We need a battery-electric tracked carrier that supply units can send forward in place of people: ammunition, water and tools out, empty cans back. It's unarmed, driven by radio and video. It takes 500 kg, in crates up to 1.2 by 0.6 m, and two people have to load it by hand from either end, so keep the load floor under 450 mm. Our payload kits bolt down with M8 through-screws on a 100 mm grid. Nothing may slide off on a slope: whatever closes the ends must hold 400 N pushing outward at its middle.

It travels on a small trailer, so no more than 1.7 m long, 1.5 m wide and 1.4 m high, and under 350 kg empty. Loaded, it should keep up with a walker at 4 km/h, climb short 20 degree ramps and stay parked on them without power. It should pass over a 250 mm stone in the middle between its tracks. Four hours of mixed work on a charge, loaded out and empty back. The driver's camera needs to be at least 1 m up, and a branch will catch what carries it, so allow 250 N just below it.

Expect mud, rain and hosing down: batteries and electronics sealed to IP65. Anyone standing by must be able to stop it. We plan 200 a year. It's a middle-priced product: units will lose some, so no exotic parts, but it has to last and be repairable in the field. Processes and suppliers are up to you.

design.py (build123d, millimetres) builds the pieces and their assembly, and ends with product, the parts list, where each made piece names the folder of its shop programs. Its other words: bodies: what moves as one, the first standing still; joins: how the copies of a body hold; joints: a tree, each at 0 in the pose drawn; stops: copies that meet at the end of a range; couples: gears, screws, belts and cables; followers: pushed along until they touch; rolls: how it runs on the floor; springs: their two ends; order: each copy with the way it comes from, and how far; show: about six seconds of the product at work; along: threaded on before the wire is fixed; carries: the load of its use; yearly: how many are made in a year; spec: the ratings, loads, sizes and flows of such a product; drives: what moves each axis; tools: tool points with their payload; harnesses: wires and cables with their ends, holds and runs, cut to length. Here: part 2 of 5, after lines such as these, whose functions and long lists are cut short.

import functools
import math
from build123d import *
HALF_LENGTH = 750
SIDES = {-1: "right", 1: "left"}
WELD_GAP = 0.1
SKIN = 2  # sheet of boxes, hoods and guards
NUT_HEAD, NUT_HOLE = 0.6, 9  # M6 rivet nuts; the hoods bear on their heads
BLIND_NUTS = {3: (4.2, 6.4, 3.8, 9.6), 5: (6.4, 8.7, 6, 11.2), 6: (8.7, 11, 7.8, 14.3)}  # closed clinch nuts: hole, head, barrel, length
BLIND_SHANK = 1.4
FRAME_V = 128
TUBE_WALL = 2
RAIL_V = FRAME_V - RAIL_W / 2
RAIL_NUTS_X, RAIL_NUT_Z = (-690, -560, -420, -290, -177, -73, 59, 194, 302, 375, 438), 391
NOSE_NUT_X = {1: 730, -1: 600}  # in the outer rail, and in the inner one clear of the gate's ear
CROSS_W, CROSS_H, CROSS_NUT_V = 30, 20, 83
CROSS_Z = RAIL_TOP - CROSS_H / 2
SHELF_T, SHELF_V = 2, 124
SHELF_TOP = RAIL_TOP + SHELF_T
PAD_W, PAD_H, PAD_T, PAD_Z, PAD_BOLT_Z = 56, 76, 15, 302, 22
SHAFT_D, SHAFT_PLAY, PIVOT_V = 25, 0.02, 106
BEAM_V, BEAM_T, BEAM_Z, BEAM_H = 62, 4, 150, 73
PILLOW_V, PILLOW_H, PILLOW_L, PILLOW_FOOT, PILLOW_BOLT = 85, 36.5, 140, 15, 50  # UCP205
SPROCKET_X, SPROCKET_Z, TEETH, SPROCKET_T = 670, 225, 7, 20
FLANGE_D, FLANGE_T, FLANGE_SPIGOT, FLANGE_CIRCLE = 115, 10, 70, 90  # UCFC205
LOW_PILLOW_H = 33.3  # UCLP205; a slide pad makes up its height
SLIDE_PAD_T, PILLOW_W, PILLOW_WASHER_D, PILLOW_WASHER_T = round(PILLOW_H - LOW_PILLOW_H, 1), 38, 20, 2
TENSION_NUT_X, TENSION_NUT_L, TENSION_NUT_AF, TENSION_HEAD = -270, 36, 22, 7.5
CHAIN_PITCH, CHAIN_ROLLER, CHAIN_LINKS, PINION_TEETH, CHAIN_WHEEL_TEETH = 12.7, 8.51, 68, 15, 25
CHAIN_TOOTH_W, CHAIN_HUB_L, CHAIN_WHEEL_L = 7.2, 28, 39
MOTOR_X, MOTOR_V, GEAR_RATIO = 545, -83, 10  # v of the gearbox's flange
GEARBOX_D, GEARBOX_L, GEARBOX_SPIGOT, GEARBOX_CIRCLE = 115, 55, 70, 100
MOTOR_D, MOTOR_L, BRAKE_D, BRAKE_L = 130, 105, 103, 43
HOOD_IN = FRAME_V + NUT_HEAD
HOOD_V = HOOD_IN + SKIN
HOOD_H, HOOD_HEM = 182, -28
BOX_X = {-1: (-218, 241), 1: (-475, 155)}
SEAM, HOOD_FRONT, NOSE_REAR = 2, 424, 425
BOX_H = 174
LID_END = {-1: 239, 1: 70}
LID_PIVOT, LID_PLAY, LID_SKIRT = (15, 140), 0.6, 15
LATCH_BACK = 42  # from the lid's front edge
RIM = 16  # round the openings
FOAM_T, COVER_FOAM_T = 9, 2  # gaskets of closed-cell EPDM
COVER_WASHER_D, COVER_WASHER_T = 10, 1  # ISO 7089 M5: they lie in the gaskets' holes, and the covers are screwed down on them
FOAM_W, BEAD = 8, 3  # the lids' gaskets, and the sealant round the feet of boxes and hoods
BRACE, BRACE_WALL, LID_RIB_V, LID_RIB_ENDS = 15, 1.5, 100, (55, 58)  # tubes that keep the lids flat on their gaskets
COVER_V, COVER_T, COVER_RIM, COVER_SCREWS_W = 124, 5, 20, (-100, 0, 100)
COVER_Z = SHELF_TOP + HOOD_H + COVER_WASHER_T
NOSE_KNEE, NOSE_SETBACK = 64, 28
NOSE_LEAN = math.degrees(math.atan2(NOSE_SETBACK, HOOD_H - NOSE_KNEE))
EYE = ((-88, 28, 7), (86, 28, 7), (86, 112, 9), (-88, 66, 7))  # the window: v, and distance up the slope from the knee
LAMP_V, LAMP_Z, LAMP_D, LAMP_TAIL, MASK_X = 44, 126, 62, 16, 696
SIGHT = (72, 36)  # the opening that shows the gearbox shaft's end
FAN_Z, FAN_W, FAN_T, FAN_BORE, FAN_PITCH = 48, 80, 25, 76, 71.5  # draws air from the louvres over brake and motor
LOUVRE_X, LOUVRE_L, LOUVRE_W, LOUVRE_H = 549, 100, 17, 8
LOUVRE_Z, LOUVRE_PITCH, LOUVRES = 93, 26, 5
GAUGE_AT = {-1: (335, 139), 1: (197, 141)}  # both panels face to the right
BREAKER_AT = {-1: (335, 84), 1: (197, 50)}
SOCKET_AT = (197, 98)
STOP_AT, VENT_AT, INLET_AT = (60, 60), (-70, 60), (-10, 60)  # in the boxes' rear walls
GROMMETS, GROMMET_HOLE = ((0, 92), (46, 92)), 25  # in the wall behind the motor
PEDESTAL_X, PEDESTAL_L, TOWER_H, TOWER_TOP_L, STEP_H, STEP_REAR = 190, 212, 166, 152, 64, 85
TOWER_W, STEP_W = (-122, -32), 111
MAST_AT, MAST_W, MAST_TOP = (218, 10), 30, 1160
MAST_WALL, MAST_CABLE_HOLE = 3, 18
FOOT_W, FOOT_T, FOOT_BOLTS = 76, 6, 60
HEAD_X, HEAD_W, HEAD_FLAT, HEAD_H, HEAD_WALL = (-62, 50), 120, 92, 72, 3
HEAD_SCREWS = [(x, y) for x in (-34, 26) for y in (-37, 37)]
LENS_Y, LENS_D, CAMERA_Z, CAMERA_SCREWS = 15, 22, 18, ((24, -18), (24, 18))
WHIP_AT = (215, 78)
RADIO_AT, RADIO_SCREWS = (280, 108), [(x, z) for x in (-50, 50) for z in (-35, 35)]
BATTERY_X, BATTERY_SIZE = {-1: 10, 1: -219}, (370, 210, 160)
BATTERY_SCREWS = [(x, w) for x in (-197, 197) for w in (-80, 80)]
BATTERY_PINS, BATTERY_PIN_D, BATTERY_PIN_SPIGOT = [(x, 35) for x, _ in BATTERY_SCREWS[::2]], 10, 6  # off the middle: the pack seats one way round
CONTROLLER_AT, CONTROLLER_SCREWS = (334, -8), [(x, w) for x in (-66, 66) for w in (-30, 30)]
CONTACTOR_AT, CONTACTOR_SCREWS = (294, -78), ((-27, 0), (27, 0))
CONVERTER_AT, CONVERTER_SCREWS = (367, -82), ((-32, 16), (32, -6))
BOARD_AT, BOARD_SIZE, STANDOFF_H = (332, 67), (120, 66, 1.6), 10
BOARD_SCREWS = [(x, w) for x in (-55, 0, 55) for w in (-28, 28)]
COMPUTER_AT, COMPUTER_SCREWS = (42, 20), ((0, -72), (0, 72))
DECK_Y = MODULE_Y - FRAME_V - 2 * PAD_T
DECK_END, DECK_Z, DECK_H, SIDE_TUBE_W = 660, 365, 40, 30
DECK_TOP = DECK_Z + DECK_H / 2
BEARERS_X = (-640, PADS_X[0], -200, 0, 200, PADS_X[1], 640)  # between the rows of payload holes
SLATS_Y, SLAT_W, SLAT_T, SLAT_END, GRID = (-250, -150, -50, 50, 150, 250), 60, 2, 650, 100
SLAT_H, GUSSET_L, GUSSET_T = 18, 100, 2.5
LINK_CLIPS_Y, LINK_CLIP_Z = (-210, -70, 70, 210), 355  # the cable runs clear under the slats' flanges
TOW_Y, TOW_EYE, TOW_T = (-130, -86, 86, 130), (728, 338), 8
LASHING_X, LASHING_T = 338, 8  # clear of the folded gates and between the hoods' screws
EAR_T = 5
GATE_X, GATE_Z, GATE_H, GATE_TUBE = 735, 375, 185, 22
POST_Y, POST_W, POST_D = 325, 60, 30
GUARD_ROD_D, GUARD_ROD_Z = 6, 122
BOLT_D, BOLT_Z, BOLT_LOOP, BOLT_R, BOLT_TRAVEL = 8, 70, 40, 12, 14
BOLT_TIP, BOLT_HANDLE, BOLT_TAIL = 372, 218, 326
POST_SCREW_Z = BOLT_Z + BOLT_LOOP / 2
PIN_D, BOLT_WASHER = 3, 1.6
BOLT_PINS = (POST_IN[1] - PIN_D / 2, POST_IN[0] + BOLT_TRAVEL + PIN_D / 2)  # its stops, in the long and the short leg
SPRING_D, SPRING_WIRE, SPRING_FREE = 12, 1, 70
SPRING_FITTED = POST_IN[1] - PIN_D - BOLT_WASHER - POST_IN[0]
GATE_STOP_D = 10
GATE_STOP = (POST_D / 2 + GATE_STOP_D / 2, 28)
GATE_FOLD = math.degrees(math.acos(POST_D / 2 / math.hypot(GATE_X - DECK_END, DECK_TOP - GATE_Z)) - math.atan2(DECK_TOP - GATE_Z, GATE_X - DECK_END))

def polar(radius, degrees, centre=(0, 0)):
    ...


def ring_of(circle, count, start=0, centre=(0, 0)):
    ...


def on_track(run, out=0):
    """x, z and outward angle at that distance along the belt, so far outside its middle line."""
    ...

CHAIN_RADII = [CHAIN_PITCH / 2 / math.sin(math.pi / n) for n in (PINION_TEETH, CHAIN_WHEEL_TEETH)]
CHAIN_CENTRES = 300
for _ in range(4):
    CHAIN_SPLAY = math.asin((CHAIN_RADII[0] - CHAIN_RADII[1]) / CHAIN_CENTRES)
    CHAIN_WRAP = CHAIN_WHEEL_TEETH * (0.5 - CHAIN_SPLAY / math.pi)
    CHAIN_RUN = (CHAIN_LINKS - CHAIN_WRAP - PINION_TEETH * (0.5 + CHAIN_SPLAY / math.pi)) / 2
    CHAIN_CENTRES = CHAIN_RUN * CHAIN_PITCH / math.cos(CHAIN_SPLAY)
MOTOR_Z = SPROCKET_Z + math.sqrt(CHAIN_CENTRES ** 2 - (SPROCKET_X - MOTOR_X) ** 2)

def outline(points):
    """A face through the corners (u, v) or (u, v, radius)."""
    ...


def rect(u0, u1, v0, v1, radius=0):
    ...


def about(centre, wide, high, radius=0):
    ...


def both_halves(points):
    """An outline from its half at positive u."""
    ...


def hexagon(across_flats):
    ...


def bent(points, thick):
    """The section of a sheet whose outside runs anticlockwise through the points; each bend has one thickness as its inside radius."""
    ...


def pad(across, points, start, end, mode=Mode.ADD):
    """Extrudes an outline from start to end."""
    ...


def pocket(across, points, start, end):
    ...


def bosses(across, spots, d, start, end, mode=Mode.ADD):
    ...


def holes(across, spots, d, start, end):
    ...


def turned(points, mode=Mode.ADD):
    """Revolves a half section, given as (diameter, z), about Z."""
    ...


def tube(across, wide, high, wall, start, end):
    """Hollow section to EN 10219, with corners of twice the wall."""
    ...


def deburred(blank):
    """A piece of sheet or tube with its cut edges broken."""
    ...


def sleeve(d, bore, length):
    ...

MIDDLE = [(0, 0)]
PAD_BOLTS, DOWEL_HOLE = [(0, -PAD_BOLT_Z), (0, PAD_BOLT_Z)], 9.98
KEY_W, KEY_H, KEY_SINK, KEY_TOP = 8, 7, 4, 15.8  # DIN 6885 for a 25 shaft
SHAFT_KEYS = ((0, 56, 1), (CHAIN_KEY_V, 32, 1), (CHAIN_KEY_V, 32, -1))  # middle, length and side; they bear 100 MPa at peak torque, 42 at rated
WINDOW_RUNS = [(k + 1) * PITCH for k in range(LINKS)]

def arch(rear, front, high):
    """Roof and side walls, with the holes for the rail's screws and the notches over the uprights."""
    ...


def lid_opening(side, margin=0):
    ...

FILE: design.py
def wall_outline(high):
    return both_halves([(HOOD_IN - WELD_GAP, WELD_GAP), (HOOD_IN - WELD_GAP, high - SKIN - WELD_GAP, SKIN)])


def rear_wall(side):
    with BuildPart() as piece:
        pad("X", wall_outline(BOX_H), 0, SKIN)
        holes("X", [VENT_AT], 12.5, 0, SKIN)
        holes("X", [INLET_AT], 16.3, 0, SKIN)
        if side > 0:
            holes("X", [STOP_AT], 22.3, 0, SKIN)  # IEC 60947-5-1
    return piece.part


def make_right_rear_wall():
    return rear_wall(-1)


def make_left_rear_wall():
    return rear_wall(1)


CABLE_WAY = rect(RIM - HOOD_IN, HOOD_IN - RIM, RIM, BOX_H - RIM, 12)


def rib(high):
    with BuildPart() as piece:
        pad("X", wall_outline(high), 0, SKIN)
        pocket("X", CABLE_WAY, 0, SKIN)
    return piece.part


def make_box_rib():
    return rib(BOX_H)


def make_hood_rib():
    return rib(HOOD_H)


def make_seam_gasket():
    with BuildPart() as piece:
        pad("X", rect(3 - HOOD_IN, HOOD_IN - 3, 2, BOX_H - 5, 4), 0, SEAM + 1)
        pocket("X", CABLE_WAY, 0, SEAM + 1)
    return piece.part


def make_drive_wall():
    with BuildPart() as piece:
        pad("X", wall_outline(HOOD_H), -SKIN / 2, SKIN / 2)
        holes("X", GROMMETS, GROMMET_HOLE, -SKIN, SKIN)
    return piece.part


LID_V = HOOD_V + LID_PLAY + SKIN


def lid(side):
    length, ear = LID_END[side] - BOX_X[side][0], LID_PIVOT[1] - 16
    with BuildPart() as piece:
        pad("X", bent([(LID_V, ear), (LID_V, HOOD_H), (-LID_V, HOOD_H), (-LID_V, ear)], SKIN), -SKIN, length)
        pad("Y", [(-SKIN, HOOD_H), (-SKIN, ear, 4), (30, ear, 6), (72, HOOD_H - LID_SKIRT, 10), (length, HOOD_H - LID_SKIRT, 3), (length, HOOD_H)], -LID_V, LID_V, Mode.INTERSECT)
        holes("Y", [LID_PIVOT], 8.4, -LID_V, LID_V)
        with BuildSketch(Plane.XY.offset(HOOD_H)):
            with Locations((length - LATCH_BACK, 0)):
                Circle(19.2 / 2)
                Rectangle(20, 16.2, mode=Mode.INTERSECT)
        extrude(amount=-SKIN, mode=Mode.SUBTRACT)
    return piece.part


def make_right_lid():
    return deburred(lid(-1))


def make_left_lid():
    return deburred(lid(1))


def brace(length):
    with BuildPart() as piece:
        tube("Z", BRACE, BRACE, BRACE_WALL, 0, length)
    return piece.part


def make_right_lid_rib():
    return brace(LID_END[-1] - BOX_X[-1][0] - sum(LID_RIB_ENDS))


def make_left_lid_rib():
    return brace(LID_END[1] - BOX_X[1][0] - sum(LID_RIB_ENDS))


def make_lid_brace():
    return brace(2 * LID_RIB_V - BRACE)


def make_roof_brace():
    return brace(2 * FRAME_V - 2 * SKIN)


def sealant(length):
    with BuildPart() as piece:
        pad("Z", rect(SKIN, length - SKIN, -HOOD_IN, HOOD_IN), -SHELF_T, BEAD)
        pocket("Z", rect(0, length, -SHELF_V, SHELF_V), -SHELF_T, 0)
        pocket("Z", rect(SKIN + BEAD, length - SKIN - BEAD, BEAD - SHELF_V, SHELF_V - BEAD), 0, BEAD)
    return piece.part


def make_right_box_sealant():
    return sealant(BOX_X[-1][1] - BOX_X[-1][0])


def make_left_box_sealant():
    return sealant(BOX_X[1][1] - BOX_X[1][0])


def make_right_hood_sealant():
    return sealant(HOOD_L[-1])


def make_left_hood_sealant():
    return sealant(HOOD_L[1])


def lid_gasket(side):
    with BuildPart() as piece:
        pad("Z", lid_opening(side, FOAM_W), 0, FOAM_T)
        pocket("Z", lid_opening(side), 0, FOAM_T)
    return piece.part


def make_right_lid_gasket():
    return lid_gasket(-1)


def make_left_lid_gasket():
    return lid_gasket(1)


HOOD_REAR = {side: BOX_X[side][1] + SEAM for side in SIDES}
HOOD_L = {side: HOOD_FRONT - HOOD_REAR[side] for side in SIDES}
GAUGE_FACE, BREAKER_FACE, PANEL_SCREWS = (44, 42), (28, 44), [(-28, 0), (28, 0)]


def hatch(side):
    return rect(COVER_RIM, HOOD_L[side] - COVER_RIM, RIM - COVER_V, COVER_V - RIM, 8)


def cover_screws(side):
    return [(x, w) for x in (COVER_RIM / 2 + 1, HOOD_L[side] - COVER_RIM / 2 - 1) for w in COVER_SCREWS_W]


def control_hood(side):
    rear = HOOD_REAR[side]
    with BuildPart() as piece:
        arch(rear, HOOD_FRONT, HOOD_H)
        pocket("Z", hatch(side), HOOD_H - SKIN, HOOD_H)
        holes("Z", cover_screws(side), BLIND_NUTS[5][0], HOOD_H - SKIN, HOOD_H)
        for (x, z), (wide, high) in ((GAUGE_AT[side], GAUGE_FACE), (BREAKER_AT[side], BREAKER_FACE)):
            pocket("Y", about((x - rear, z), wide + 0.8, high + 0.8, 2), -HOOD_V, 0)
            holes("Y", [(x - rear + u, z) for u, _ in PANEL_SCREWS], 3.4, -HOOD_V, 0)
        if side > 0:
            holes("Y", [(SOCKET_AT[0] - rear, SOCKET_AT[1])], 16.3, -HOOD_V, 0)
    return piece.part


def make_right_control_hood():
    return control_hood(-1)


def make_left_control_hood():
    return control_hood(1)


def make_switch_plate():
    with BuildPart() as piece:
        pad("Z", rect(-50, 50, -48, 54, 3), 0, SKIN)
        pocket("Z", about((0, 0), BREAKER_FACE[0] + 0.8, BREAKER_FACE[1] + 0.8, 2), 0, SKIN)
        pocket("Z", about((0, GAUGE_AT[-1][1] - BREAKER_AT[-1][1]), 66, GAUGE_FACE[1] + 2, 2), 0, SKIN)
        holes("Z", PANEL_SCREWS, 3.4, 0, SKIN)
    return piece.part


def cover_blank(side, thick):
    pad("Z", rect(3, HOOD_L[side] - 3, -COVER_V, COVER_V, 5), 0, thick)
    holes("Z", cover_screws(side), 6, 0, thick)


def cover_gasket(side):
    with BuildPart() as piece:
        cover_blank(side, COVER_FOAM_T)
        pocket("Z", hatch(side), 0, COVER_FOAM_T)
        holes("Z", cover_screws(side), COVER_WASHER_D - 0.5, 0, COVER_FOAM_T)  # they grip the washers
    return piece.part


def make_right_cover_gasket():
    return cover_gasket(-1)


def make_left_cover_gasket():
    return cover_gasket(1)


def make_right_cover():
    with BuildPart() as piece:
        cover_blank(-1, COVER_T)
    return piece.part


FOOT_HOLES = [p[:2] for p in about((0, 0), FOOT_BOLTS, FOOT_BOLTS)]


def make_left_cover():
    rear = HOOD_REAR[1]
    with BuildPart() as piece:
        cover_blank(1, COVER_T)
        pocket("Z", about((RADIO_AT[0] - rear, -70), 136, 60, 6), 0, COVER_T)  # the radio goes up through it
        holes("Z", [(MAST_AT[0] - rear, MAST_AT[1]), (PEDESTAL_X + 150 - rear, 40)], MAST_CABLE_HOLE, 0, COVER_T)  # camera cable, and the step's vent
        holes("Z", [(MAST_AT[0] - rear + x, MAST_AT[1] + w) for x, w in FOOT_HOLES], BLIND_NUTS[6][0], 0, COVER_T)
        holes("Z", [(WHIP_AT[0] - rear, WHIP_AT[1])], 12.5, 0, COVER_T)
    return piece.part


NOSE_L = HALF_LENGTH - NOSE_REAR
NOSE_SLOPE = Plane((NOSE_L, 0, NOSE_KNEE), (0, 1, 0), Vector(1, 0, 0).rotate(Axis.Y, -NOSE_LEAN))
LOUVRE_ROWS = [(k - (LOUVRES - 1) / 2) * LOUVRE_PITCH for k in range(LOUVRES)]


def nose(side):
    """One blank: the sides fold down from the roof, the face folds down between them, and the corners are welded, without beads here"""
    brow = NOSE_L - NOSE_SETBACK
    neck, relief = HOOD_IN - 2 * SKIN, brow - 3 * SKIN
    with BuildPart() as piece:
        pad("Y", bent([(NOSE_L, HOOD_HEM + 4), (NOSE_L, NOSE_KNEE), (brow, HOOD_H), (relief, HOOD_H)], SKIN), WELD_GAP - HOOD_IN, HOOD_IN - WELD_GAP)
        arch(NOSE_REAR, NOSE_REAR + relief, HOOD_H)
        for way in (-1, 1):
            pad("Y", [(relief, HOOD_HEM), (NOSE_L, HOOD_HEM), (NOSE_L, NOSE_KNEE), (brow, HOOD_H), (relief, HOOD_H)], way * HOOD_IN, way * HOOD_V)
            pocket("Y", [(relief, HOOD_H - 4 * SKIN), polar(20, NOSE_LEAN, (relief, HOOD_H - 4 * SKIN)), (NOSE_L, HOOD_H), (relief, HOOD_H)], way * neck, way * HOOD_V)
            holes("Y", [(NOSE_NUT_X[side * way] - NOSE_REAR, RAIL_NUT_Z - SHELF_TOP)], 7.5, way * HOOD_IN, way * HOOD_V)
            holes("X", [(way * CROSS_NUT_V, CROSS_Z - SHELF_TOP)], 7.5, NOSE_L - SKIN, NOSE_L)
        pocket(NOSE_SLOPE, [(side * v, up, r) for v, up, r in EYE], -SKIN - 1, 1)
        for row in LOUVRE_ROWS:
            pocket("Y", about((LOUVRE_X - NOSE_REAR, LOUVRE_Z + row), LOUVRE_L + 1, LOUVRE_W + 1, 1), 0, side * HOOD_V)
        pocket("Y", about((MOTOR_X - NOSE_REAR, MOTOR_Z - SHELF_TOP), *SIGHT, SIGHT[1] / 2), 0, -side * HOOD_V)
    return piece.part


def make_right_nose():
    return deburred(nose(-1))


def make_left_nose():
    return deburred(nose(1))


LOUVRE_PLATE = (140, 160)


def make_louvre_plate():
    """Spot-welded behind the nose's wall, with its hoods through the slots"""
    with BuildPart() as piece:
        pad("Z", about((0, 0), *LOUVRE_PLATE), 0, SKIN)
        with BuildPart(mode=Mode.PRIVATE) as hood:
            pad("X", [(-LOUVRE_W / 2, 0), (LOUVRE_W / 2, 0), (-LOUVRE_W / 2, LOUVRE_H)], -LOUVRE_L / 2, LOUVRE_L / 2)
            pad("Y", both_halves([(LOUVRE_L / 2, 0), (LOUVRE_L / 2 - LOUVRE_H, LOUVRE_H)]), -LOUVRE_W, LOUVRE_W, Mode.INTERSECT)
        for level, mode in ((SKIN, Mode.ADD), (0, Mode.SUBTRACT)):
            with Locations([(0, row, level) for row in LOUVRE_ROWS]):
                add(hood.part, mode=mode)
    return piece.part


PANE_T, TAPE_T, PANE = 3, 1, ((-100, 16, 8), (98, 16, 8), (98, 116, 3), (60, 116, 8), (-100, 75, 8))


def make_window():
    with BuildPart() as piece:
        pad("Z", PANE, -PANE_T / 2, PANE_T / 2)
    return piece.part


def make_window_tape():  # double-sided foam tape, which seals and lets the pane expand
    with BuildPart() as piece:
        pad("Z", PANE, -TAPE_T / 2, TAPE_T / 2)
        pocket("Z", EYE, -TAPE_T, TAPE_T)
    return piece.part


SIGHT_T, SIGHT_PANE = 2, about((0, 0), SIGHT[0] + 24, SIGHT[1] + 24, 20)


def make_sight_pane():  # keeps fingers and straps out of the chain
    with BuildPart() as piece:
        pad("Z", SIGHT_PANE, -SIGHT_T / 2, SIGHT_T / 2)
    return piece.part


def make_sight_tape():
    with BuildPart() as piece:
        pad("Z", SIGHT_PANE, -TAPE_T / 2, TAPE_T / 2)
        pocket("Z", about((0, 0), *SIGHT, SIGHT[1] / 2), -TAPE_T, TAPE_T)
    return piece.part


MASK_SCREWS, LAMP_SCREWS = ((-20, -60), (-20, 60)), ((-20, 0), (20, 0))
FAN_SCREWS = [p[:2] for p in about((0, 0), FAN_PITCH, FAN_PITCH)]


def make_lamp_bracket():
    """Also the black mask behind the window and the fan's bulkhead; drilled for the lamp of either side."""
    with BuildPart() as piece:
        pad("Y", bent([(-32, 0), (0, 0), (0, HOOD_H - 5)], SKIN), -SHELF_V, SHELF_V)
        holes("Z", MASK_SCREWS, 5.5, 0, SKIN)
        holes("X", [(0, FAN_Z)], FAN_BORE, -SKIN, 0)
        holes("X", [(w, FAN_Z + z) for w, z in FAN_SCREWS], 4.5, -SKIN, 0)
        for w in (-LAMP_V, LAMP_V):
            holes("X", [(w, LAMP_Z)], 12, -SKIN, 0)
            pocket("X", rect(w - 2.5, w + 2.5, LAMP_Z, HOOD_H), -SKIN, 0)  # the lamp's leads slip in from the edge
            holes("X", [(w + u, LAMP_Z + z) for u, z in LAMP_SCREWS], 5.5, -SKIN, 0)
    return piece.part


# Pedestal, mast and head
TOWER = [(PEDESTAL_L, 0), (PEDESTAL_L, STEP_H), (TOWER_TOP_L, TOWER_H), (0, TOWER_H), (0, 0)]
STEP = [(PEDESTAL_L, 0), (PEDESTAL_L, STEP_H), (STEP_REAR, STEP_H), (STEP_REAR, 0)]


def cheek_outline(points):
    return [(x, z, 2 * SKIN if z else 0) for x, z in points]


def make_tower_wrap():
    with BuildPart() as piece:
        pad("Y", bent(TOWER, SKIN), 0, TOWER_W[1] - TOWER_W[0] - 2 * SKIN)
    return piece.part


def make_tower_cheek():
    with BuildPart() as piece:
        pad("Y", cheek_outline(TOWER), 0, SKIN)
    return piece.part


def make_radio_cheek():
    with BuildPart() as piece:
        pad("Y", cheek_outline(TOWER), 0, SKIN)
        holes("Y", [(RADIO_AT[0] - PEDESTAL_X + x, RADIO_AT[1] + z) for x, z in RADIO_SCREWS], 5.5, 0, SKIN)
    return piece.part


def make_step_wrap():
    with BuildPart() as piece:
        pad("Y", bent(STEP, SKIN), 0, STEP_W - SKIN - TOWER_W[1])
    return piece.part


def make_step_cheek():
    with BuildPart() as piece:
        pad("Y", cheek_outline(STEP), 0, SKIN)
    return piece.part


def make_mast_foot():
    with BuildPart() as piece:
        pad("Z", about((0, 0), FOOT_W, FOOT_W, 8), 0, FOOT_T)
        holes("Z", FOOT_HOLES, 6.6, 0, FOOT_T)
        holes("Z", MIDDLE, MAST_W - 2 * MAST_WALL - 0.5, 0, FOOT_T)
    return piece.part


MAST_L, MAST_SCREW = round(MAST_TOP - COVER_Z - COVER_T - FOOT_T), (6, -31)  # the screws pass beside the cable, under its plug


def make_mast():
    with BuildPart() as piece:
        tube("Z", MAST_W, MAST_W, MAST_WALL, 0, MAST_L)
        holes("X", [(MAST_SCREW[0], MAST_L + MAST_SCREW[1])], 3.2, -MAST_W, MAST_W)
    return piece.part


def head_half():
    """Half of the six-sided head, from its flat on z = 0 to the joint."""
    for wall, mode in ((0, Mode.ADD), (HEAD_WALL, Mode.SUBTRACT)):
        flat = outline(rect(HEAD_X[0] + 10 + wall, HEAD_X[1] - wall, wall - HEAD_FLAT / 2, HEAD_FLAT / 2 - wall, 16 - wall))
        rim = outline(rect(HEAD_X[0] + wall, HEAD_X[1] - wall, wall - HEAD_W / 2, HEAD_W / 2 - wall, 28 - wall))
        loft([Pos(0, 0, wall) * flat, Pos(0, 0, HEAD_H / 2) * rim], ruled=True, mode=mode)
    bosses("Z", HEAD_SCREWS, 11, HEAD_WALL, HEAD_H / 2)
    holes("X", [(-LENS_Y, HEAD_H / 2), (LENS_Y, HEAD_H / 2)], LENS_D + 0.6, HEAD_X[1] - HEAD_WALL, HEAD_X[1])


def make_head_base():
    spigot = MAST_W - 2 * MAST_WALL - 0.5
    with BuildPart() as piece:
        head_half()
        pad("Z", about((0, 0), spigot, spigot, MAST_WALL), -40, 0)
        chamfer(piece.edges().group_by(Axis.Z)[0], 1)
        pocket("Z", about((0, 0), 16, 17, 1), -25, HEAD_WALL)
        holes("Z", MIDDLE, 7, -40, 0)
        holes("X", [MAST_SCREW], 2.3, -MAST_W, MAST_W)
        bosses("Z", CAMERA_SCREWS, 10, HEAD_WALL, CAMERA_Z)
        holes("Z", [*CAMERA_SCREWS, *HEAD_SCREWS], 3.4, 0, HEAD_H)
        holes("Z", CAMERA_SCREWS, 7, 0, CAMERA_Z - 4)
        holes("Z", HEAD_SCREWS, 7.5, 0, HEAD_H / 2 - HEAD_WALL)
    return piece.part


def make_head_cap():
    with BuildPart() as piece:
        head_half()
        holes("Z", HEAD_SCREWS, 2.3, HEAD_H / 2 - 10, HEAD_H)
    return piece.part


# Cargo frame
def make_side_tube():
    with BuildPart() as piece:
        tube("X", SIDE_TUBE_W, DECK_H, TUBE_WALL, -DECK_END, DECK_END)
    return piece.part


def make_deck_bearer():
    with BuildPart() as piece:
        tube("Y", DECK_H, DECK_H, TUBE_WALL, SIDE_TUBE_W - DECK_Y, DECK_Y - SIDE_TUBE_W)
        holes("X", [(y, LINK_CLIP_Z - DECK_Z) for y in LINK_CLIPS_Y], 6.5, -DECK_H, 0)  # vents, which also take cable clips
    return piece.part


def deck_slat():
    """A channel whose flanges hang between the bearers: a foot of 1225 N in the middle of the longest span gives 230 MPa."""
    y, foot = SLAT_W / 2, SLAT_T - SLAT_H
    with BuildPart() as piece:
        pad("X", bent([(y, foot), (y, SLAT_T), (-y, SLAT_T), (-y, foot)], SLAT_T), -SLAT_END, SLAT_END)
        for x in BEARERS_X:
            for way in (-1, 1):
                pocket("Z", about((x, way * y), DECK_H + 4, 6 * SLAT_T, 1.5), foot, SLAT_T)
        holes("Z", [((k - 5.5) * GRID, 0) for k in range(12)], 9, 0, SLAT_T)  # for M8 payload screws
    return piece.part


def make_deck_slat():
    return deburred(deck_slat())


CARGO_PAD_HOLES, PAD_SLIDE = [(PAD_BOLTS[0], 14), ((0, 0), 10.5), (PAD_BOLTS[1], 14)], 5


def cargo_pad(slide):
    with BuildPart() as piece:
        pad("Z", rect(-PAD_W / 2, PAD_W / 2, -PAD_H / 2, DECK_TOP - 5 - PAD_Z, 6), 0, PAD_T)
        for spot, d in CARGO_PAD_HOLES:
            if slide:
                pocket("Z", about(spot, d + slide, d, d / 2), 0, PAD_T)
            else:
                holes("Z", [spot], d, 0, PAD_T)
    return piece.part


def make_cargo_pad():
    return cargo_pad(0)


def make_slotted_cargo_pad():
    """At the rear: its slots take up the two weldments' difference in length."""
    return cargo_pad(PAD_SLIDE)


def make_pad_gusset():
    """Leads the pad's moment under the side tube into the bearer's web; y runs inward from the pad."""
    foot, under = PAD_Z - PAD_H / 2 + 6 - DECK_Z, -DECK_H / 2
    with BuildPart() as piece:
        pad("X", [(0, foot), (10, foot), (GUSSET_L, -3), (GUSSET_L, 3), (SIDE_TUBE_W, 3), (SIDE_TUBE_W, under, 2), (0, under)], -GUSSET_T / 2, GUSSET_T / 2)
    return piece.part


def make_towing_lug():
    """About its eye; it hooks under the end bearer."""
    face, under = DECK_END - TOW_EYE[0], DECK_Z - DECK_H / 2 - TOW_EYE[1]
    with BuildPart() as piece:
        pad("Y", [(20, -20, 19), (20, 19, 19), (face, 24), (face, under), (face - 34, under), (face - 34, under - 8, 3), (-30, -20, 30)], -TOW_T / 2, TOW_T / 2)
        holes("Y", MIDDLE, 18, -TOW_T, TOW_T)
    return piece.part


def make_lashing_eye():
    """Stands on the side tube's outside, in line with the gates' ears; its origin is level with the tube's top."""
    with BuildPart() as piece:
        pad("Z", rect(-28, 28, -32, 39, 8), 0, LASHING_T)
        pocket("Z", about((0, 17), 32, 20, 9), 0, LASHING_T)
    return piece.part


def make_gate_ear():
    """About the gate's hinge. Once drawn and lifted, a bolt rides on the slanted arm and springs into its eye."""
    root, low, high = DECK_END - GATE_X - 60, DECK_Z - DECK_H / 2 + 5 - GATE_Z, DECK_TOP - 5 - GATE_Z
    eye, slant, over, under = (0, BOLT_Z), GATE_FOLD / 2, 16, -13

    def on_arm(along, across):
        return polar(across, slant + 90, polar(along, slant, eye))

    def down_to(z, across):
        return on_arm((z - on_arm(0, across)[1]) / math.sin(math.radians(slant)), across)

    with BuildPart() as piece:
        pad("Y", [(root, low, 4), (16, low, 12), (38, GATE_STOP[1] + 11, 10), (10, GATE_STOP[1] + 11, 8), (2, 14, 6), (*down_to(14, under), 4),
                  (*on_arm(14, under), 14), (*on_arm(14, over), 14), (*down_to(high, over), 20), (root, high, 4)], -EAR_T / 2, EAR_T / 2)
        pocket("Y", [(*on_arm(along, across), r) for along, across, r in rect(-62, -18, -4, 4, 3.5)], -EAR_T, EAR_T)
        holes("Y", MIDDLE, 10.4, -EAR_T, EAR_T)
        holes("Y", [eye, polar(BOLT_Z, 90 + GATE_FOLD)], BOLT_D + 1, -EAR_T, EAR_T)
        holes("Y", [GATE_STOP], GATE_STOP_D + 2 * WELD_GAP, -EAR_T, EAR_T)
    return piece.part


GATE_STOP_L = 28


def make_gate_stop():
    with BuildPart() as piece:
        bosses("Z", MIDDLE, GATE_STOP_D, 0, GATE_STOP_L)
    return piece.part


# Gates, drawn upright about the hinge, with x outward
def make_gate_post():
    """A channel, open to the deck; its web folds in over the mitred foot."""
    x, y, knee = POST_D / 2, POST_W / 2, -6
    with BuildPart() as piece:
        pad("Z", bent([(-x, -y), (x, -y), (x, y), (-x, y)], SKIN), knee, GATE_H - 7)
        pad("Y", bent([(x - 20, knee - 26), (x, knee - 6), (x, knee)], SKIN), 3 * SKIN - y, y - 3 * SKIN)
        for way in (-1, 1):
            pad("Y", [(-x, knee), (-x, knee - 26, 2), (x - 20, knee - 26), (x - 5, knee - 11), (x - 5, knee)], way * (y - SKIN), way * y)
        holes("Y", [(0, GATE_H)], GATE_TUBE + 2 * WELD_GAP, -y, y)
        holes("Y", MIDDLE, BOSS_SPIGOT + 2 * WELD_GAP, -y, y)
        holes("Y", [(0, BOLT_Z), (0, BOLT_Z + BOLT_LOOP)], BOLT_D + 0.6, -y, y)
        holes("Y", [(0, POST_SCREW_Z)], 6.6, -y, y)
        holes("Y", [(0, GUARD_ROD_Z)], GUARD_ROD_D + 2 * WELD_GAP, -y, y)
    return piece.part


TOP_TUBE_L, LOW_TUBE_L, GUARD_ROD_L = 2 * (DECK_Y - 2), POST_Y - POST_W, 2 * POST_Y + POST_W


def make_gate_top_tube():
    return sleeve(GATE_TUBE, GATE_TUBE - 2 * TUBE_WALL, TOP_TUBE_L)


def make_gate_low_tube():
    return sleeve(GATE_TUBE, GATE_TUBE - 2 * TUBE_WALL, LOW_TUBE_L)


def make_gate_rod():
    with BuildPart() as piece:
        bosses("Z", MIDDLE, GUARD_ROD_D, 0, GUARD_ROD_L)
    return piece.part


BOSS_D, BOSS_T, BOSS_SPIGOT, BOSS_L = 18, 3, 12, 10


def make_gate_boss():
    with BuildPart() as piece:
        turned([(8, -BOSS_T), (BOSS_D, -BOSS_T), (BOSS_D, 0), (BOSS_SPIGOT, 0), (BOSS_SPIGOT, BOSS_L - 0.5), (BOSS_SPIGOT - 1, BOSS_L), (8, BOSS_L)])  # M8
    return piece.part


def make_gate_bolt():
    """A U of rod: the long leg locks into the ear, the loop is its handle, and the short leg keeps it from turning."""
    with BuildPart() as piece:
        with BuildLine(Plane.YZ):
            FilletPolyline((0, 0), (BOLT_HANDLE - BOLT_TIP, 0), (BOLT_HANDLE - BOLT_TIP, BOLT_LOOP), (BOLT_TAIL - BOLT_TIP, BOLT_LOOP), radius=BOLT_R)
        with BuildSketch(Plane.XZ):
            Circle(BOLT_D / 2)
        sweep()
        chamfer(piece.faces().filter_by(GeomType.PLANE).edges(), 1)
        holes("Z", [(0, BOLT_PINS[0] - BOLT_TIP)], PIN_D, -BOLT_D, BOLT_D)  # upright, where the gate's load doesn't strain the rod
        holes("X", [(BOLT_PINS[1] - BOLT_TIP, BOLT_LOOP)], PIN_D, -BOLT_D, BOLT_D)
    return piece.part


def make_bolt_spring():
    return sleeve(SPRING_D, SPRING_D - 2 * SPRING_WIRE, SPRING_FITTED)


def make_module_board():
    with BuildPart() as piece:
        pad("Z", about((0, 0), *BOARD_SIZE[:2], 3), 0, BOARD_SIZE[2])
        holes("Z", BOARD_SCREWS, 3.2, 0, BOARD_SIZE[2])
    return piece.part


# Standard fasteners. A screw's origin lies under its head, with the shank along -z.
COARSE = {3: 0.5, 4: 0.7, 5: 0.8, 6: 1, 8: 1.25, 10: 1.5, 12: 1.75}
FLATS = {6: 10, 8: 13, 10: 16, 12: 18}


def shank(d, length):
    lead = min(0.6, 0.12 * d)
    return [(0, -length), (d - 2 * lead, -length), (d, lead - length), (d, 0)]


def hex_head(flats, start, end):
    """A hexagon with its corners turned off on top."""
    with BuildPart() as head:
        pad("Z", hexagon(flats), start, end)
        turned([(0, start), (1.3 * flats, start), (1.3 * flats, end - 0.1 * flats), (0.95 * flats, end), (0, end)], Mode.INTERSECT)
    add(head.part)

def hex_bolt(d, length, high, flange=0):
    with BuildPart() as piece:
        turned(shank(d, length) + ([(flange, 0), (flange, 1.1), (d, 2.6), (0, 2.6)] if flange else [(0, 0)]))
        hex_head(FLATS[d], 0, high)
    return piece.part


def cap_screw(d, length):
    head, key = {3: (5.5, 2.5), 4: (7, 3), 5: (8.5, 4), 6: (10, 5), 8: (13, 6), 12: (18, 10)}[d]
    with BuildPart() as piece:
        turned(shank(d, length) + [(head, 0), (head, 0.9 * d), (head - 0.2 * d, d), (0, d)])
        pocket("Z", hexagon(key), 0.45 * d, d)
    return piece.part


def button_screw(d, length):
    head, key, high = *{3: (5.7, 2), 5: (9.5, 3), 6: (10.5, 4), 10: (17.5, 6)}[d], 0.55 * d
    with BuildPart() as piece:
        turned(shank(d, length) + [(head, 0), (head, 0.15 * high), (0.75 * head, high, 0.25 * head), (0, high)])
        pocket("Z", hexagon(key), 0.4 * high, high)
    return piece.part


def shoulder_screw(d, length, shoulder, reach, head, high):
    with BuildPart() as piece:
        turned(shank(d, length + reach)[:3] + [(d, -reach), (shoulder, -reach), (shoulder, 0), (head, 0), (head, high, 1), (0, high)])
        pocket("Z", hexagon(d / 2 + 1), high / 4, high)
    return piece.part


def nut(d, high, flats=0, collar=0, flange=0):
    flats = flats or FLATS[d]
    with BuildPart() as piece:
        hex_head(flats, 0, high)
        if collar:
            turned([(0, 0), (flats - 1, 0), (flats - 1, collar, 1), (0, collar)])
        if flange:
            turned([(0, 0), (flange, 0), (flange, 1.1), (d, 2.6), (0, 2.6)])
        holes("Z", MIDDLE, d, 0, max(high, collar))
    return piece.part


def set_screw(length):
    with BuildPart() as piece:
        turned(shank(6, length) + [(0, 0)])
        pocket("Z", hexagon(3), -2.5, 0)
    return piece.part


def key(length):
    """DIN 6885 B, lying along z on x = 0."""
    with BuildPart() as piece:
        pad("X", about((0, 0), KEY_W, length), 0, KEY_H)
    return piece.part


def make_hood_screw():
    return hex_bolt(6, 16, 6.6, 14.2)


def make_flange_screw():
    return hex_bolt(6, 20, 6.6, 14.2)


def make_wheel_bolt():
    return hex_bolt(6, 75, 6.6, 14.2)


def make_motor_screw():
    return hex_bolt(8, 20, 8.1, 18)


def make_bearing_bolt():
    return hex_bolt(10, 30, 6.4)


def make_pillow_bolt():
    return hex_bolt(10, 35, 6.4)


def make_yoke_bolt():
    return hex_bolt(10, 45, 6.4)


def make_pad_bolt():
    return hex_bolt(12, 30, 7.5)


def make_tension_screw():
    return hex_bolt(12, 150, TENSION_HEAD)


def make_beam_screw_with_thread_lock():
    return cap_screw(12, 16)


def make_sprocket_screw():
    return cap_screw(8, 50)


def make_battery_screw_with_thread_lock():
    return cap_screw(6, 12)


def make_unit_screw_with_thread_lock():
    return cap_screw(5, 10)


def make_fan_screw():
    return cap_screw(4, 8)


def make_board_screw():
    return cap_screw(3, 6)


def make_axle_screw():
    return button_screw(10, 20)


def make_pinion_screw():
    return button_screw(6, 16)


def make_cover_screw():
    return button_screw(5, 12)


def make_bracket_screw():
    return button_screw(5, 8)


make_sealing_screw = make_bracket_screw  # its O-ring, in a groove under the head, is left out


def make_panel_screw():
    return button_screw(3, 10)


def make_gate_pivot():
    return shoulder_screw(8, 13, 10, 10, 16, 7)


def make_lid_pivot():
    return shoulder_screw(6, 6, 8, 4, 14, 3.5)


def tapping_screw(length):
    with BuildPart() as piece:
        turned([(0, -length), (0.6, -length), (2.9, 2.3 - length), (2.9, 0), (5.5, 0), (5.5, 1.4), (3.6, 2.4), (0, 2.4)])
        for size in ((3, 0.7), (0.7, 3)):
            pocket("Z", about((0, 0), *size), 1.1, 2.4)
    return piece.part


def make_head_screw():
    return tapping_screw(9.5)


def make_mast_screw():
    return tapping_screw(13)


def make_lock_nut():
    return nut(10, 8.4, collar=11.4)


def make_jam_nut():
    return nut(12, 6)


def make_wheel_nut():
    return nut(6, 6, collar=8, flange=14.2)


def make_post_nut():
    return nut(6, 6, flange=14.2)


def make_motor_nut():
    return nut(8, 8, flange=17.9)


def make_pillow_washer():
    return sleeve(PILLOW_WASHER_D, 10.5, PILLOW_WASHER_T)


def make_pad_washer():
    return sleeve(24, 13, 2.5)


def make_cover_washer():
    return sleeve(COVER_WASHER_D, 5.3, COVER_WASHER_T)


def make_axle_washer():
    return sleeve(30, 10.5, 2.5)


def make_pinion_washer():
    return sleeve(30, 6.4, 1.5)


def make_spring_washer():
    return sleeve(16, 8.4, BOLT_WASHER)


def make_bolt_pin():
    return sleeve(PIN_D, 1.8, 16)


def make_grub_screw():
    return set_screw(5)


def make_set_screw():
    return set_screw(12)


def make_sprocket_key():
    return key(SHAFT_KEYS[0][1])


def make_chain_wheel_key():
    return key(SHAFT_KEYS[1][1])


def make_pinion_key():
    return key(CHAIN_HUB_L)


def make_pad_dowel():
    with BuildPart() as piece:
        turned([(0, 0), (8, 0), (10, 1), (10, 23), (8, 24), (0, 24)])
    return piece.part


def make_rivet_nut():
    """Set, it bulges behind the tube's wall; the bulge is left out"""
    with BuildPart() as piece:
        turned([(7.2, NUT_HEAD), (9.9, NUT_HEAD), (9.9, 0), (NUT_HOLE, 0), (NUT_HOLE, -13.5), (8.2, -13.9), (6, -13.9), (6, -7.4), (7.2, -7.4)])
    return piece.part


def blind_nut(d):
    neck, head, barrel, length = BLIND_NUTS[d]
    with BuildPart() as piece:
        turned([(d, -BLIND_SHANK), (neck, -BLIND_SHANK), (neck, 0), (head, 0), (head, 1.5), (barrel, 1.5), (barrel, length), (0, length), (0, length - 2), (d, length - 2)])
    return piece.part


def make_blind_clinch_nut_m3():
    return blind_nut(3)


def make_blind_clinch_nut_m5():
    return blind_nut(5)


def make_blind_clinch_nut_m6():
    return blind_nut(6)


def make_board_standoff():
    with BuildPart() as piece:
        pad("Z", hexagon(5.5), 0, STANDOFF_H)
        bosses("Z", MIDDLE, 3, -4, 0)
        holes("Z", MIDDLE, 3, STANDOFF_H - 6, STANDOFF_H)
    return piece.part


# Housed bearings, all three with the insert UC205; the insert's origin is its middle, and its grub screw is at +z
INSERT_D, INSERT_W, INSERT_RIM, INSERT_ENDS, INSERT_GRUB = 52, 17, 33.7, (-14.3, 19.8), 15.5
FLANGE_INSERT, INSERT_RACE = 10.3, (46, 4)  # the balls as one ring


def make_insert_outer_ring():
    with BuildPart() as piece:
        Sphere(INSERT_D / 2)
        Cylinder(INSERT_D, INSERT_W, mode=Mode.INTERSECT)
        holes("Z", MIDDLE, INSERT_RIM + 0.1, -INSERT_W, INSERT_W)
        holes("Z", MIDDLE, INSERT_RACE[0] + 0.1, -INSERT_RACE[1] - 0.05, INSERT_RACE[1] + 0.05)
        for way in (-1, 1):
            holes("Z", MIDDLE, 44.5, way * (INSERT_W / 2 - 1.2), way * INSERT_W)  # lip seals
    return piece.part


def make_insert_inner_ring():
    with BuildPart() as piece:
        turned(rect(SHAFT_D, INSERT_RIM, *INSERT_ENDS))
        turned(rect(SHAFT_D, INSERT_RACE[0], -INSERT_RACE[1], INSERT_RACE[1]))
        holes("X", [(0, INSERT_GRUB)], 6, 0, INSERT_RIM)
    return piece.part


make_pillow_outer_ring = make_low_pillow_outer_ring = make_flange_outer_ring = make_insert_outer_ring
make_pillow_inner_ring = make_low_pillow_inner_ring = make_flange_inner_ring = make_insert_inner_ring


def pillow_block(high):
    """The shaft lies along z and the foot on x = high."""
    foot = high - PILLOW_FOOT
    with BuildPart() as piece:
        pad("X", about((0, 0), PILLOW_L, PILLOW_W, 11), foot, high)
        fillet(piece.edges().group_by(Axis.X)[0], 2)
        pad("Z", [(foot, 37), (-34.5, 33.5, 33), (-34.5, -33.5, 33), (foot, -37)], -12, 12)
        bosses("X", MIDDLE, 7, -41, 0)  # grease nipple
        Sphere(INSERT_D / 2 + 0.05, mode=Mode.SUBTRACT)
        for y in (-52.5, 52.5):
            pocket("X", about((y, 0), 18, 13, 6.5), foot, high)
    return piece.part


def make_pillow_block():
    return pillow_block(PILLOW_H)


def make_low_pillow_block():
    return pillow_block(LOW_PILLOW_H)


def make_flange_bearing():
    """UCFC205: the flange's back lies on z = 0."""
    with BuildPart() as piece:
        turned([(0, -BEAM_T), (FLANGE_SPIGOT, -BEAM_T), (FLANGE_SPIGOT, 0), (FLANGE_D, 0), (FLANGE_D, FLANGE_T, 2), (68, FLANGE_T, 1), (64, 21, 3), (0, 21)])
        with Locations((0, 0, FLANGE_INSERT)):
            Sphere(INSERT_D / 2 + 0.05, mode=Mode.SUBTRACT)
        with Locations(Rot(0, 0, 45) * Pos(36, 0, 16) * Rot(0, 90, 0)):
            Cylinder(3, 14)  # grease nipple
        holes("Z", ring_of(FLANGE_CIRCLE, 4), 12, 0, FLANGE_T)
    return piece.part


# Chain drive. Angles in the side view count from x toward z.
SHAFT_ANGLE = next(on_track(run)[2] for run in WINDOW_RUNS if on_track(run)[2] > -25)  # a tooth stands in a window
CHAIN_ANGLE = math.degrees(math.atan2(SPROCKET_Z - MOTOR_Z, SPROCKET_X - MOTOR_X))
CHAIN_START = CHAIN_ANGLE + 90 - math.degrees(CHAIN_SPLAY)
CHAIN_SHIFT = (CHAIN_RUN + (CHAIN_START - SHAFT_ANGLE) * CHAIN_WHEEL_TEETH / 360) % 1
PINION_ANGLE = CHAIN_START - CHAIN_SHIFT * 360 / PINION_TEETH
SET_SCREW_Z, CHAIN_WHEEL_HUB = 14, 70


def chain_sprocket(teeth, tips, hub, length):
    pitch, half = CHAIN_PITCH / 2 / math.sin(math.pi / teeth), CHAIN_TOOTH_W / 2
    with BuildPart() as piece:
        turned([(0, -half), (tips - CHAIN_PITCH, -half), (tips, 1.6 - half), (tips, half - 1.6), (tips - CHAIN_PITCH, half), (hub, half), (hub, CHAIN_HUB_L - half), (0, CHAIN_HUB_L - half)])
        bosses("Z", MIDDLE, 45, CHAIN_HUB_L - half - length, 0)
        seat = 0.505 * CHAIN_ROLLER
        with BuildSketch(Plane.XY.offset(-half)):
            with PolarLocations(0, teeth):
                add(outline([(pitch - 2 * seat, 0, seat), polar(16, -30, (pitch - 2 * seat, 0)), polar(16, 30, (pitch - 2 * seat, 0))]))
        extrude(amount=CHAIN_TOOTH_W, mode=Mode.SUBTRACT)
        holes("Z", MIDDLE, SHAFT_D, -length, length)
        pocket("Z", rect(0, KEY_TOP, -KEY_W / 2, KEY_W / 2), -length, length)
    return piece.part


def make_chain_pinion():
    return chain_sprocket(PINION_TEETH, 66.2, 45, CHAIN_HUB_L)


def make_chain_wheel():
    with BuildPart() as piece:
        add(chain_sprocket(CHAIN_WHEEL_TEETH, 106.7, CHAIN_WHEEL_HUB, CHAIN_WHEEL_L))
        pocket("Z", rect(-KEY_TOP, 0, -KEY_W / 2, KEY_W / 2), -CHAIN_WHEEL_L, CHAIN_WHEEL_L)
        holes("Y", [(0, SET_SCREW_Z)], 6, -CHAIN_WHEEL_HUB, 0)
    return piece.part


def make_roller_chain():
    """The pinion's axis is at the origin and the chain wheel's on +x."""
    splay, pins = math.degrees(CHAIN_SPLAY), []
    for k in range(CHAIN_LINKS):
        s = k + CHAIN_SHIFT
        if s < CHAIN_RUN:
            pins.append(polar(s * CHAIN_PITCH, -splay, polar(CHAIN_RADII[0], 90 - splay)))
        elif s < CHAIN_RUN + CHAIN_WRAP:
            pins.append(polar(CHAIN_RADII[1], 90 - splay - (s - CHAIN_RUN) * 360 / CHAIN_WHEEL_TEETH, (CHAIN_CENTRES, 0)))
        elif s < 2 * CHAIN_RUN + CHAIN_WRAP:
            pins.append(polar((s - CHAIN_RUN - CHAIN_WRAP) * CHAIN_PITCH, 180 + splay, polar(CHAIN_RADII[1], splay - 90, (CHAIN_CENTRES, 0))))
        else:
            pins.append(polar(CHAIN_RADII[0], splay - 90 - (s - 2 * CHAIN_RUN - CHAIN_WRAP) * 360 / PINION_TEETH))
    with BuildPart() as piece:
        for first, faces in ((0, (3.9, 5.6)), (1, (5.7, 7.3))):  # inner and outer plates
            for way in (-1, 1):
                with BuildSketch(Plane.XY.offset(way * faces[0])):
                    for a, b in list(zip(pins, pins[1:] + pins[:1]))[first::2]:
                        SlotCenterPoint(((a[0] + b[0]) / 2, (a[1] + b[1]) / 2), b, 11.4)
                extrude(amount=way * (faces[1] - faces[0]))
        bosses("Z", pins, CHAIN_ROLLER, -3.9, 3.9)
        bosses("Z", pins, 4.45, -8.5, 8.5)
    return piece.part


# Gear motor: the gearbox's flange lies on z = 0, its shaft points to +z and the leads leave toward +x
PINION_Z = RAIL_V + MOTOR_V
PINION_SEAT, PINION_END = PINION_Z + CHAIN_TOOTH_W / 2 - CHAIN_HUB_L, PINION_Z + CHAIN_TOOTH_W / 2
MOTOR_TAIL = -GEARBOX_L - MOTOR_L
STACK = (MOTOR_TAIL + 28, -GEARBOX_L - 28)
LEADS_X = MOTOR_D / 2 + 6
RING_D = 96
SUN_D = RING_D / (GEAR_RATIO - 1)


def make_gearbox_housing():
    with BuildPart() as piece:
        turned([(32.1, 4), (GEARBOX_SPIGOT - 1, 4), (GEARBOX_SPIGOT, 3.5), (GEARBOX_SPIGOT, 0), (GEARBOX_D, 0), (GEARBOX_D, -GEARBOX_L),
                (RING_D, -GEARBOX_L), (RING_D, -22), (32.1, -22)])
        holes("Z", ring_of(GEARBOX_CIRCLE, 4, 45), 8, -18, 0)
    return piece.part


def make_gearbox_carrier():
    with BuildPart() as piece:
        turned([(0, -32), (90, -32), (90, -22.5), (32, -22.5), (32, PINION_SEAT), (SHAFT_D, PINION_SEAT), (SHAFT_D, PINION_END - 0.3), (0, PINION_END - 0.3)])
        bosses("Z", ring_of((RING_D + SUN_D) / 2, 3), (RING_D - SUN_D) / 2 - 0.4, -52, -32)  # planets, without their teeth
        pocket("X", rect(-KEY_W / 2, KEY_W / 2, PINION_SEAT, PINION_END), SHAFT_D / 2 - KEY_SINK, SHAFT_D)
        holes("Z", MIDDLE, 6, PINION_END - 17, PINION_END)
    return piece.part


def make_motor_housing():
    with BuildPart() as piece:
        turned([(20.1, -GEARBOX_L), (MOTOR_D, -GEARBOX_L), (MOTOR_D, MOTOR_TAIL), (20.1, MOTOR_TAIL), (20.1, MOTOR_TAIL + 14), (52, MOTOR_TAIL + 14), (52, MOTOR_TAIL + 7),
                (114, MOTOR_TAIL + 7), (114, -GEARBOX_L - 7), (52, -GEARBOX_L - 7), (52, -GEARBOX_L - 14), (20.1, -GEARBOX_L - 14)])
        for k in range(7):  # cooling ribs
            turned(rect(120, MOTOR_D, MOTOR_TAIL + 10 + 8 * k, MOTOR_TAIL + 15 + 8 * k), Mode.SUBTRACT)
        pad("X", about((0, MOTOR_V - 8), 24, 54, 5), 58, LEADS_X)
    return piece.part


def make_motor_stator():
    with BuildPart() as piece:
        turned(rect(71, 114, *STACK))
        turned(rect(76, 106, STACK[0] - 15, STACK[1] + 15, 6))  # windings
    return piece.part


def make_motor_rotor():
    with BuildPart() as piece:
        turned([(0, -33), (SUN_D, -33), (SUN_D, -GEARBOX_L), (20, -GEARBOX_L), (20, STACK[1]), (70, STACK[1]), (70, STACK[0]), (20, STACK[0]),
                (20, MOTOR_TAIL), (14, MOTOR_TAIL), (14, MOTOR_TAIL - 30), (0, MOTOR_TAIL - 30)])
    return piece.part


def make_brake_disc():
    with BuildPart() as piece:
        turned([(14, -0.1), (77, -0.1), (77, -7), (30, -7), (30, -20), (14, -20)])
    return piece.part


def make_brake_body():
    with BuildPart() as piece:
        turned(rect(34, BRAKE_D, -13, -7.1))  # armature
        turned([(34, -13.2), (BRAKE_D, -13.2), (BRAKE_D, -BRAKE_L, 2), (0, -BRAKE_L), (0, 4 - BRAKE_L), (34, 4 - BRAKE_L)])
        bosses("Z", ring_of(90, 3, 60), 9, -14, 0)
    return piece.part


# Electrics. Each unit stands on z = 0. Socket mouths: the plug's width, height and depth
SB50, XT60, MICRO_FIT_4, MICRO_FIT_8, MINI_FIT_2, RJ45 = (36, 16.5, 4), (16, 8.7, 4), (7.3, 7.3, 6), (13.3, 7.3, 6), (5.8, 10, 9), (14, 13.5, 4)
BATTERY_PLUG, BATTERY_PORT, CHARGE_PORT = (-8, 138), (-75, 135), (INLET_AT[0], 138)
BAY_FLOOR, BAY_FACES = 115, (-145, 115)  # the pack's plugs lie in open bays at its ends, in reach under the lid
POST_Z = 44
CONTROLLER_POSTS = {"B+": (-45, -20), "B-": (-45, 20), "U": (0, -22), "V": (0, 0), "W": (0, 22)}
CONTROLLER_HALL, CONTROLLER_CAN, CONTROLLER_TAB = (34, 31), (-22, 31), (45, -31)
CONTACTOR_POSTS = ((0, -13), (0, 13))
CONVERTER_PORTS, CONVERTER_H = ((20, -16), (20, 16)), 32
COMPUTER_PORTS, COMPUTER_H = {"aerial": (25, -2), "power": (25, 14), "camera": (25, 31), "radio": (25, 50)}, 50
BREAKER_DEEP, BREAKER_POSTS, BREAKER_TAB, GAUGE_DEEP = 46, ((0, -16), (0, 16)), 10, 18
RADIO_SIZE, RADIO_PORTS = (120, 26, 90), (-30, 30)


def socket(across, at, size, face, way=1):
    pocket(across, about(at, *size[:2]), face - way * size[2], face)


def terminal_posts(spots, face):
    bosses("Z", spots, 14, face - 4, face)
    bosses("Z", spots, 6, face, face + 10)


def make_battery_pack():
    long, wide, high = BATTERY_SIZE
    with BuildPart() as piece:
        pad("Z", about((0, 0), long, wide, 8), 0, high)
        fillet(piece.edges().group_by(Axis.Z)[-1], 4)
        pad("Z", about((0, 0), long + 42, wide - 20, 6), 0, 4)
        holes("Z", BATTERY_SCREWS, 7, 0, 4)
        holes("Z", BATTERY_PINS, BATTERY_PIN_D + 0.8, 0, 4)
        pocket("Z", rect(BAY_FACES[1], long, -wide, wide), BAY_FLOOR, high)
        pocket("Z", rect(-long, BAY_FACES[0], CHARGE_PORT[0] - 35, CHARGE_PORT[0] + 35, 6), BAY_FLOOR, high)
        for x in (-65, 65):  # sunk handles
            pocket("Z", about((x, 0), 70, 110, 12), high - 28, high)
            pad("Y", about((x, high - 6), 20, 10, 4), -55, 55)
        socket("X", BATTERY_PLUG, SB50, BAY_FACES[1])
        socket("X", BATTERY_PORT, MICRO_FIT_4, BAY_FACES[1])
        socket("X", CHARGE_PORT, XT60, BAY_FACES[0], -1)
    return piece.part


def make_motor_controller():
    top = POST_Z - 4
    with BuildPart() as piece:
        pad("Z", about((0, 0), 144, 76, 4), 0, 4)
        pad("Z", about((0, 0), 112, 76, 4), 4, top)
        holes("Z", CONTROLLER_SCREWS, 5.5, 0, 4)
        terminal_posts(list(CONTROLLER_POSTS.values()), POST_Z)
        pad("Z", about(CONTROLLER_TAB, 4.8, 0.8), top, top + 8)
        socket("Z", CONTROLLER_HALL, MICRO_FIT_8, top)
        socket("Z", CONTROLLER_CAN, MICRO_FIT_4, top)
    return piece.part


def make_contactor():
    with BuildPart() as piece:
        pad("Z", about((0, 0), 66, 30, 6), 0, 4)
        bosses("Z", MIDDLE, 44, 0, POST_Z - 4)
        holes("Z", CONTACTOR_SCREWS, 5.5, 0, 4)
        terminal_posts(CONTACTOR_POSTS, POST_Z)
    return piece.part


def make_voltage_converter():
    with BuildPart() as piece:
        pad("Z", about((0, 0), 53, 64, 3), 0, CONVERTER_H)
        for x, w in CONVERTER_SCREWS:
            pad("Z", about((x / 2, w), abs(x) + 12, 14, 6), 0, 4)
        for k in range(5):
            pocket("Y", about((7 * k - 20, CONVERTER_H), 4, 12), -32, 32)
        holes("Z", CONVERTER_SCREWS, 5.5, 0, 4)
        for port in CONVERTER_PORTS:
            socket("Z", port, MINI_FIT_2, CONVERTER_H)
    return piece.part


def make_computer():
    with BuildPart() as piece:
        pad("Z", about((0, 0), 100, 160, 5), 0, 4)
        pad("Z", about((0, 0), 100, 124, 5), 4, COMPUTER_H)
        for k in range(9):
            pocket("X", about((8 * k - 44, COMPUTER_H), 5, 16), -50, 5)
        holes("Z", COMPUTER_SCREWS, 5.5, 0, 4)
        for port, size in (("camera", RJ45), ("radio", RJ45), ("power", MICRO_FIT_4)):
            socket("Z", COMPUTER_PORTS[port], size, COMPUTER_H)
        holes("Z", [COMPUTER_PORTS["aerial"]], 8.5, COMPUTER_H - 4, COMPUTER_H)
    return piece.part


FAN_HUB = 35


def make_fan_frame():
    """It blows toward -z."""
    with BuildPart() as piece:
        for z in (0, FAN_T - 5):
            pad("Z", about((0, 0), FAN_W, FAN_W, 3.5), z, z + 5)
        bosses("Z", MIDDLE, FAN_W - 0.5, 0, FAN_T)
        holes("Z", MIDDLE, FAN_BORE, 0, FAN_T)
        for size in ((FAN_W, 4), (4, FAN_W)):  # struts
            pad("Z", about((0, 0), *size), 0, 3)
        bosses("Z", MIDDLE, FAN_HUB, 0, 3)
        bosses("Z", MIDDLE, 26, 3, FAN_T - 4)
        holes("Z", FAN_SCREWS, 4, 0, FAN_T)
    return piece.part


def make_fan_rotor():
    with BuildPart() as piece:
        bosses("Z", MIDDLE, FAN_HUB, 3.5, FAN_T - 1)
        with Locations([Rot(0, 0, 360 * k / 7) * Pos(25, 0, 14) * Rot(50, 0, 0) for k in range(7)]):
            Box(22, 20, 1.2)  # flat blades
        holes("Z", MIDDLE, 26.1, 0, FAN_T - 3.9)
    return piece.part


def panel_unit(face, high, deep, proud):
    """Lies behind a wall at z = 0; its face shows through it toward -z."""
    pad("Z", about((0, 0), 64, 16, 3), 0, 10)
    pad("Z", about((0, 0), face[0] + 4, high, 2), 0, deep)
    pad("Z", about((0, 0), *face, 2), -proud, 0)
    holes("Z", PANEL_SCREWS, 3, 0, 10)


def make_breaker():
    with BuildPart() as piece:
        panel_unit(BREAKER_FACE, 56, BREAKER_DEEP - 4, 4)
        pocket("Z", about((0, 0), 15, 22), -4, 0)
        terminal_posts(BREAKER_POSTS, BREAKER_DEEP)
        pad("Z", about((BREAKER_TAB, 0), 0.8, 4.8), BREAKER_DEEP - 4, BREAKER_DEEP + 4)
    return piece.part


def make_breaker_rocker():
    with BuildPart() as piece:
        pad("X", [(-11, 0), (-11, -7, 1), (0, -4.5), (11, -4, 1), (11, 0)], -7.5, 7.5)
    return piece.part


def make_charge_gauge():
    with BuildPart() as piece:
        panel_unit(GAUGE_FACE, 46, GAUGE_DEEP, 3)
        pocket("Z", about((0, 4), 36, 18, 1), -3, -2.5)
        socket("Z", (0, 0), MICRO_FIT_4, GAUGE_DEEP)
    return piece.part


def make_lamp():
    with BuildPart() as piece:
        turned([(0, -LAMP_TAIL), (10, -LAMP_TAIL), (10, 0), (LAMP_D - 6, 0), (LAMP_D, 8), (LAMP_D, 22, 1), (LAMP_D - 11, 22), (LAMP_D - 11, 17), (0, 17)])
        holes("Z", LAMP_SCREWS, 5, 0, 10)
    return piece.part


def make_lamp_lens():
    with BuildPart() as piece:
        turned([(0, 17), (LAMP_D - 11, 17), (LAMP_D - 11, 20), (22, 23, 50), (0, 23)])
    return piece.part


def make_radio():
    """Its back lies on y = 0."""
    long, thick, high = RADIO_SIZE
    with BuildPart() as piece:
        pad("Y", about((0, 0), long, high, 5), -thick, 0)
        for k in range(10):
            pocket("Y", about((10 * k - 45, 10), 5, 50), -thick, 3 - thick)
        holes("Y", RADIO_SCREWS, 5, -10, 0)
        socket("Z", (RADIO_PORTS[0], -thick / 2), RJ45, -high / 2, -1)
        holes("Z", [(RADIO_PORTS[1], -thick / 2)], 8.5, -high / 2, 4 - high / 2)
    return piece.part


def make_mast_camera():
    with BuildPart() as piece:
        pad("X", rect(-28, 28, CAMERA_Z, HEAD_H - CAMERA_Z, 3), -14, HEAD_X[1] - 14)
        lenses = [(-LENS_Y, HEAD_H / 2), (LENS_Y, HEAD_H / 2)]
        bosses("X", lenses, LENS_D, HEAD_X[1] - 14, HEAD_X[1])
        holes("X", lenses, LENS_D - 4, HEAD_X[1] - 2, HEAD_X[1])
        holes("Z", CAMERA_SCREWS, 3, CAMERA_Z, CAMERA_Z + 8)
        socket("Z", (0, 0), RJ45, CAMERA_Z, -1)
    return piece.part


# Panel fittings: the panel's outer face is z = 0
def make_whip_aerial():
    with BuildPart() as piece:
        turned([(0, -10), (8.5, -10), (8.5, -14), (12, -14), (12, 0), (26, 0), (26, 14, 2), (18, 24), (15, 198, 6), (0, 198)])
    return piece.part
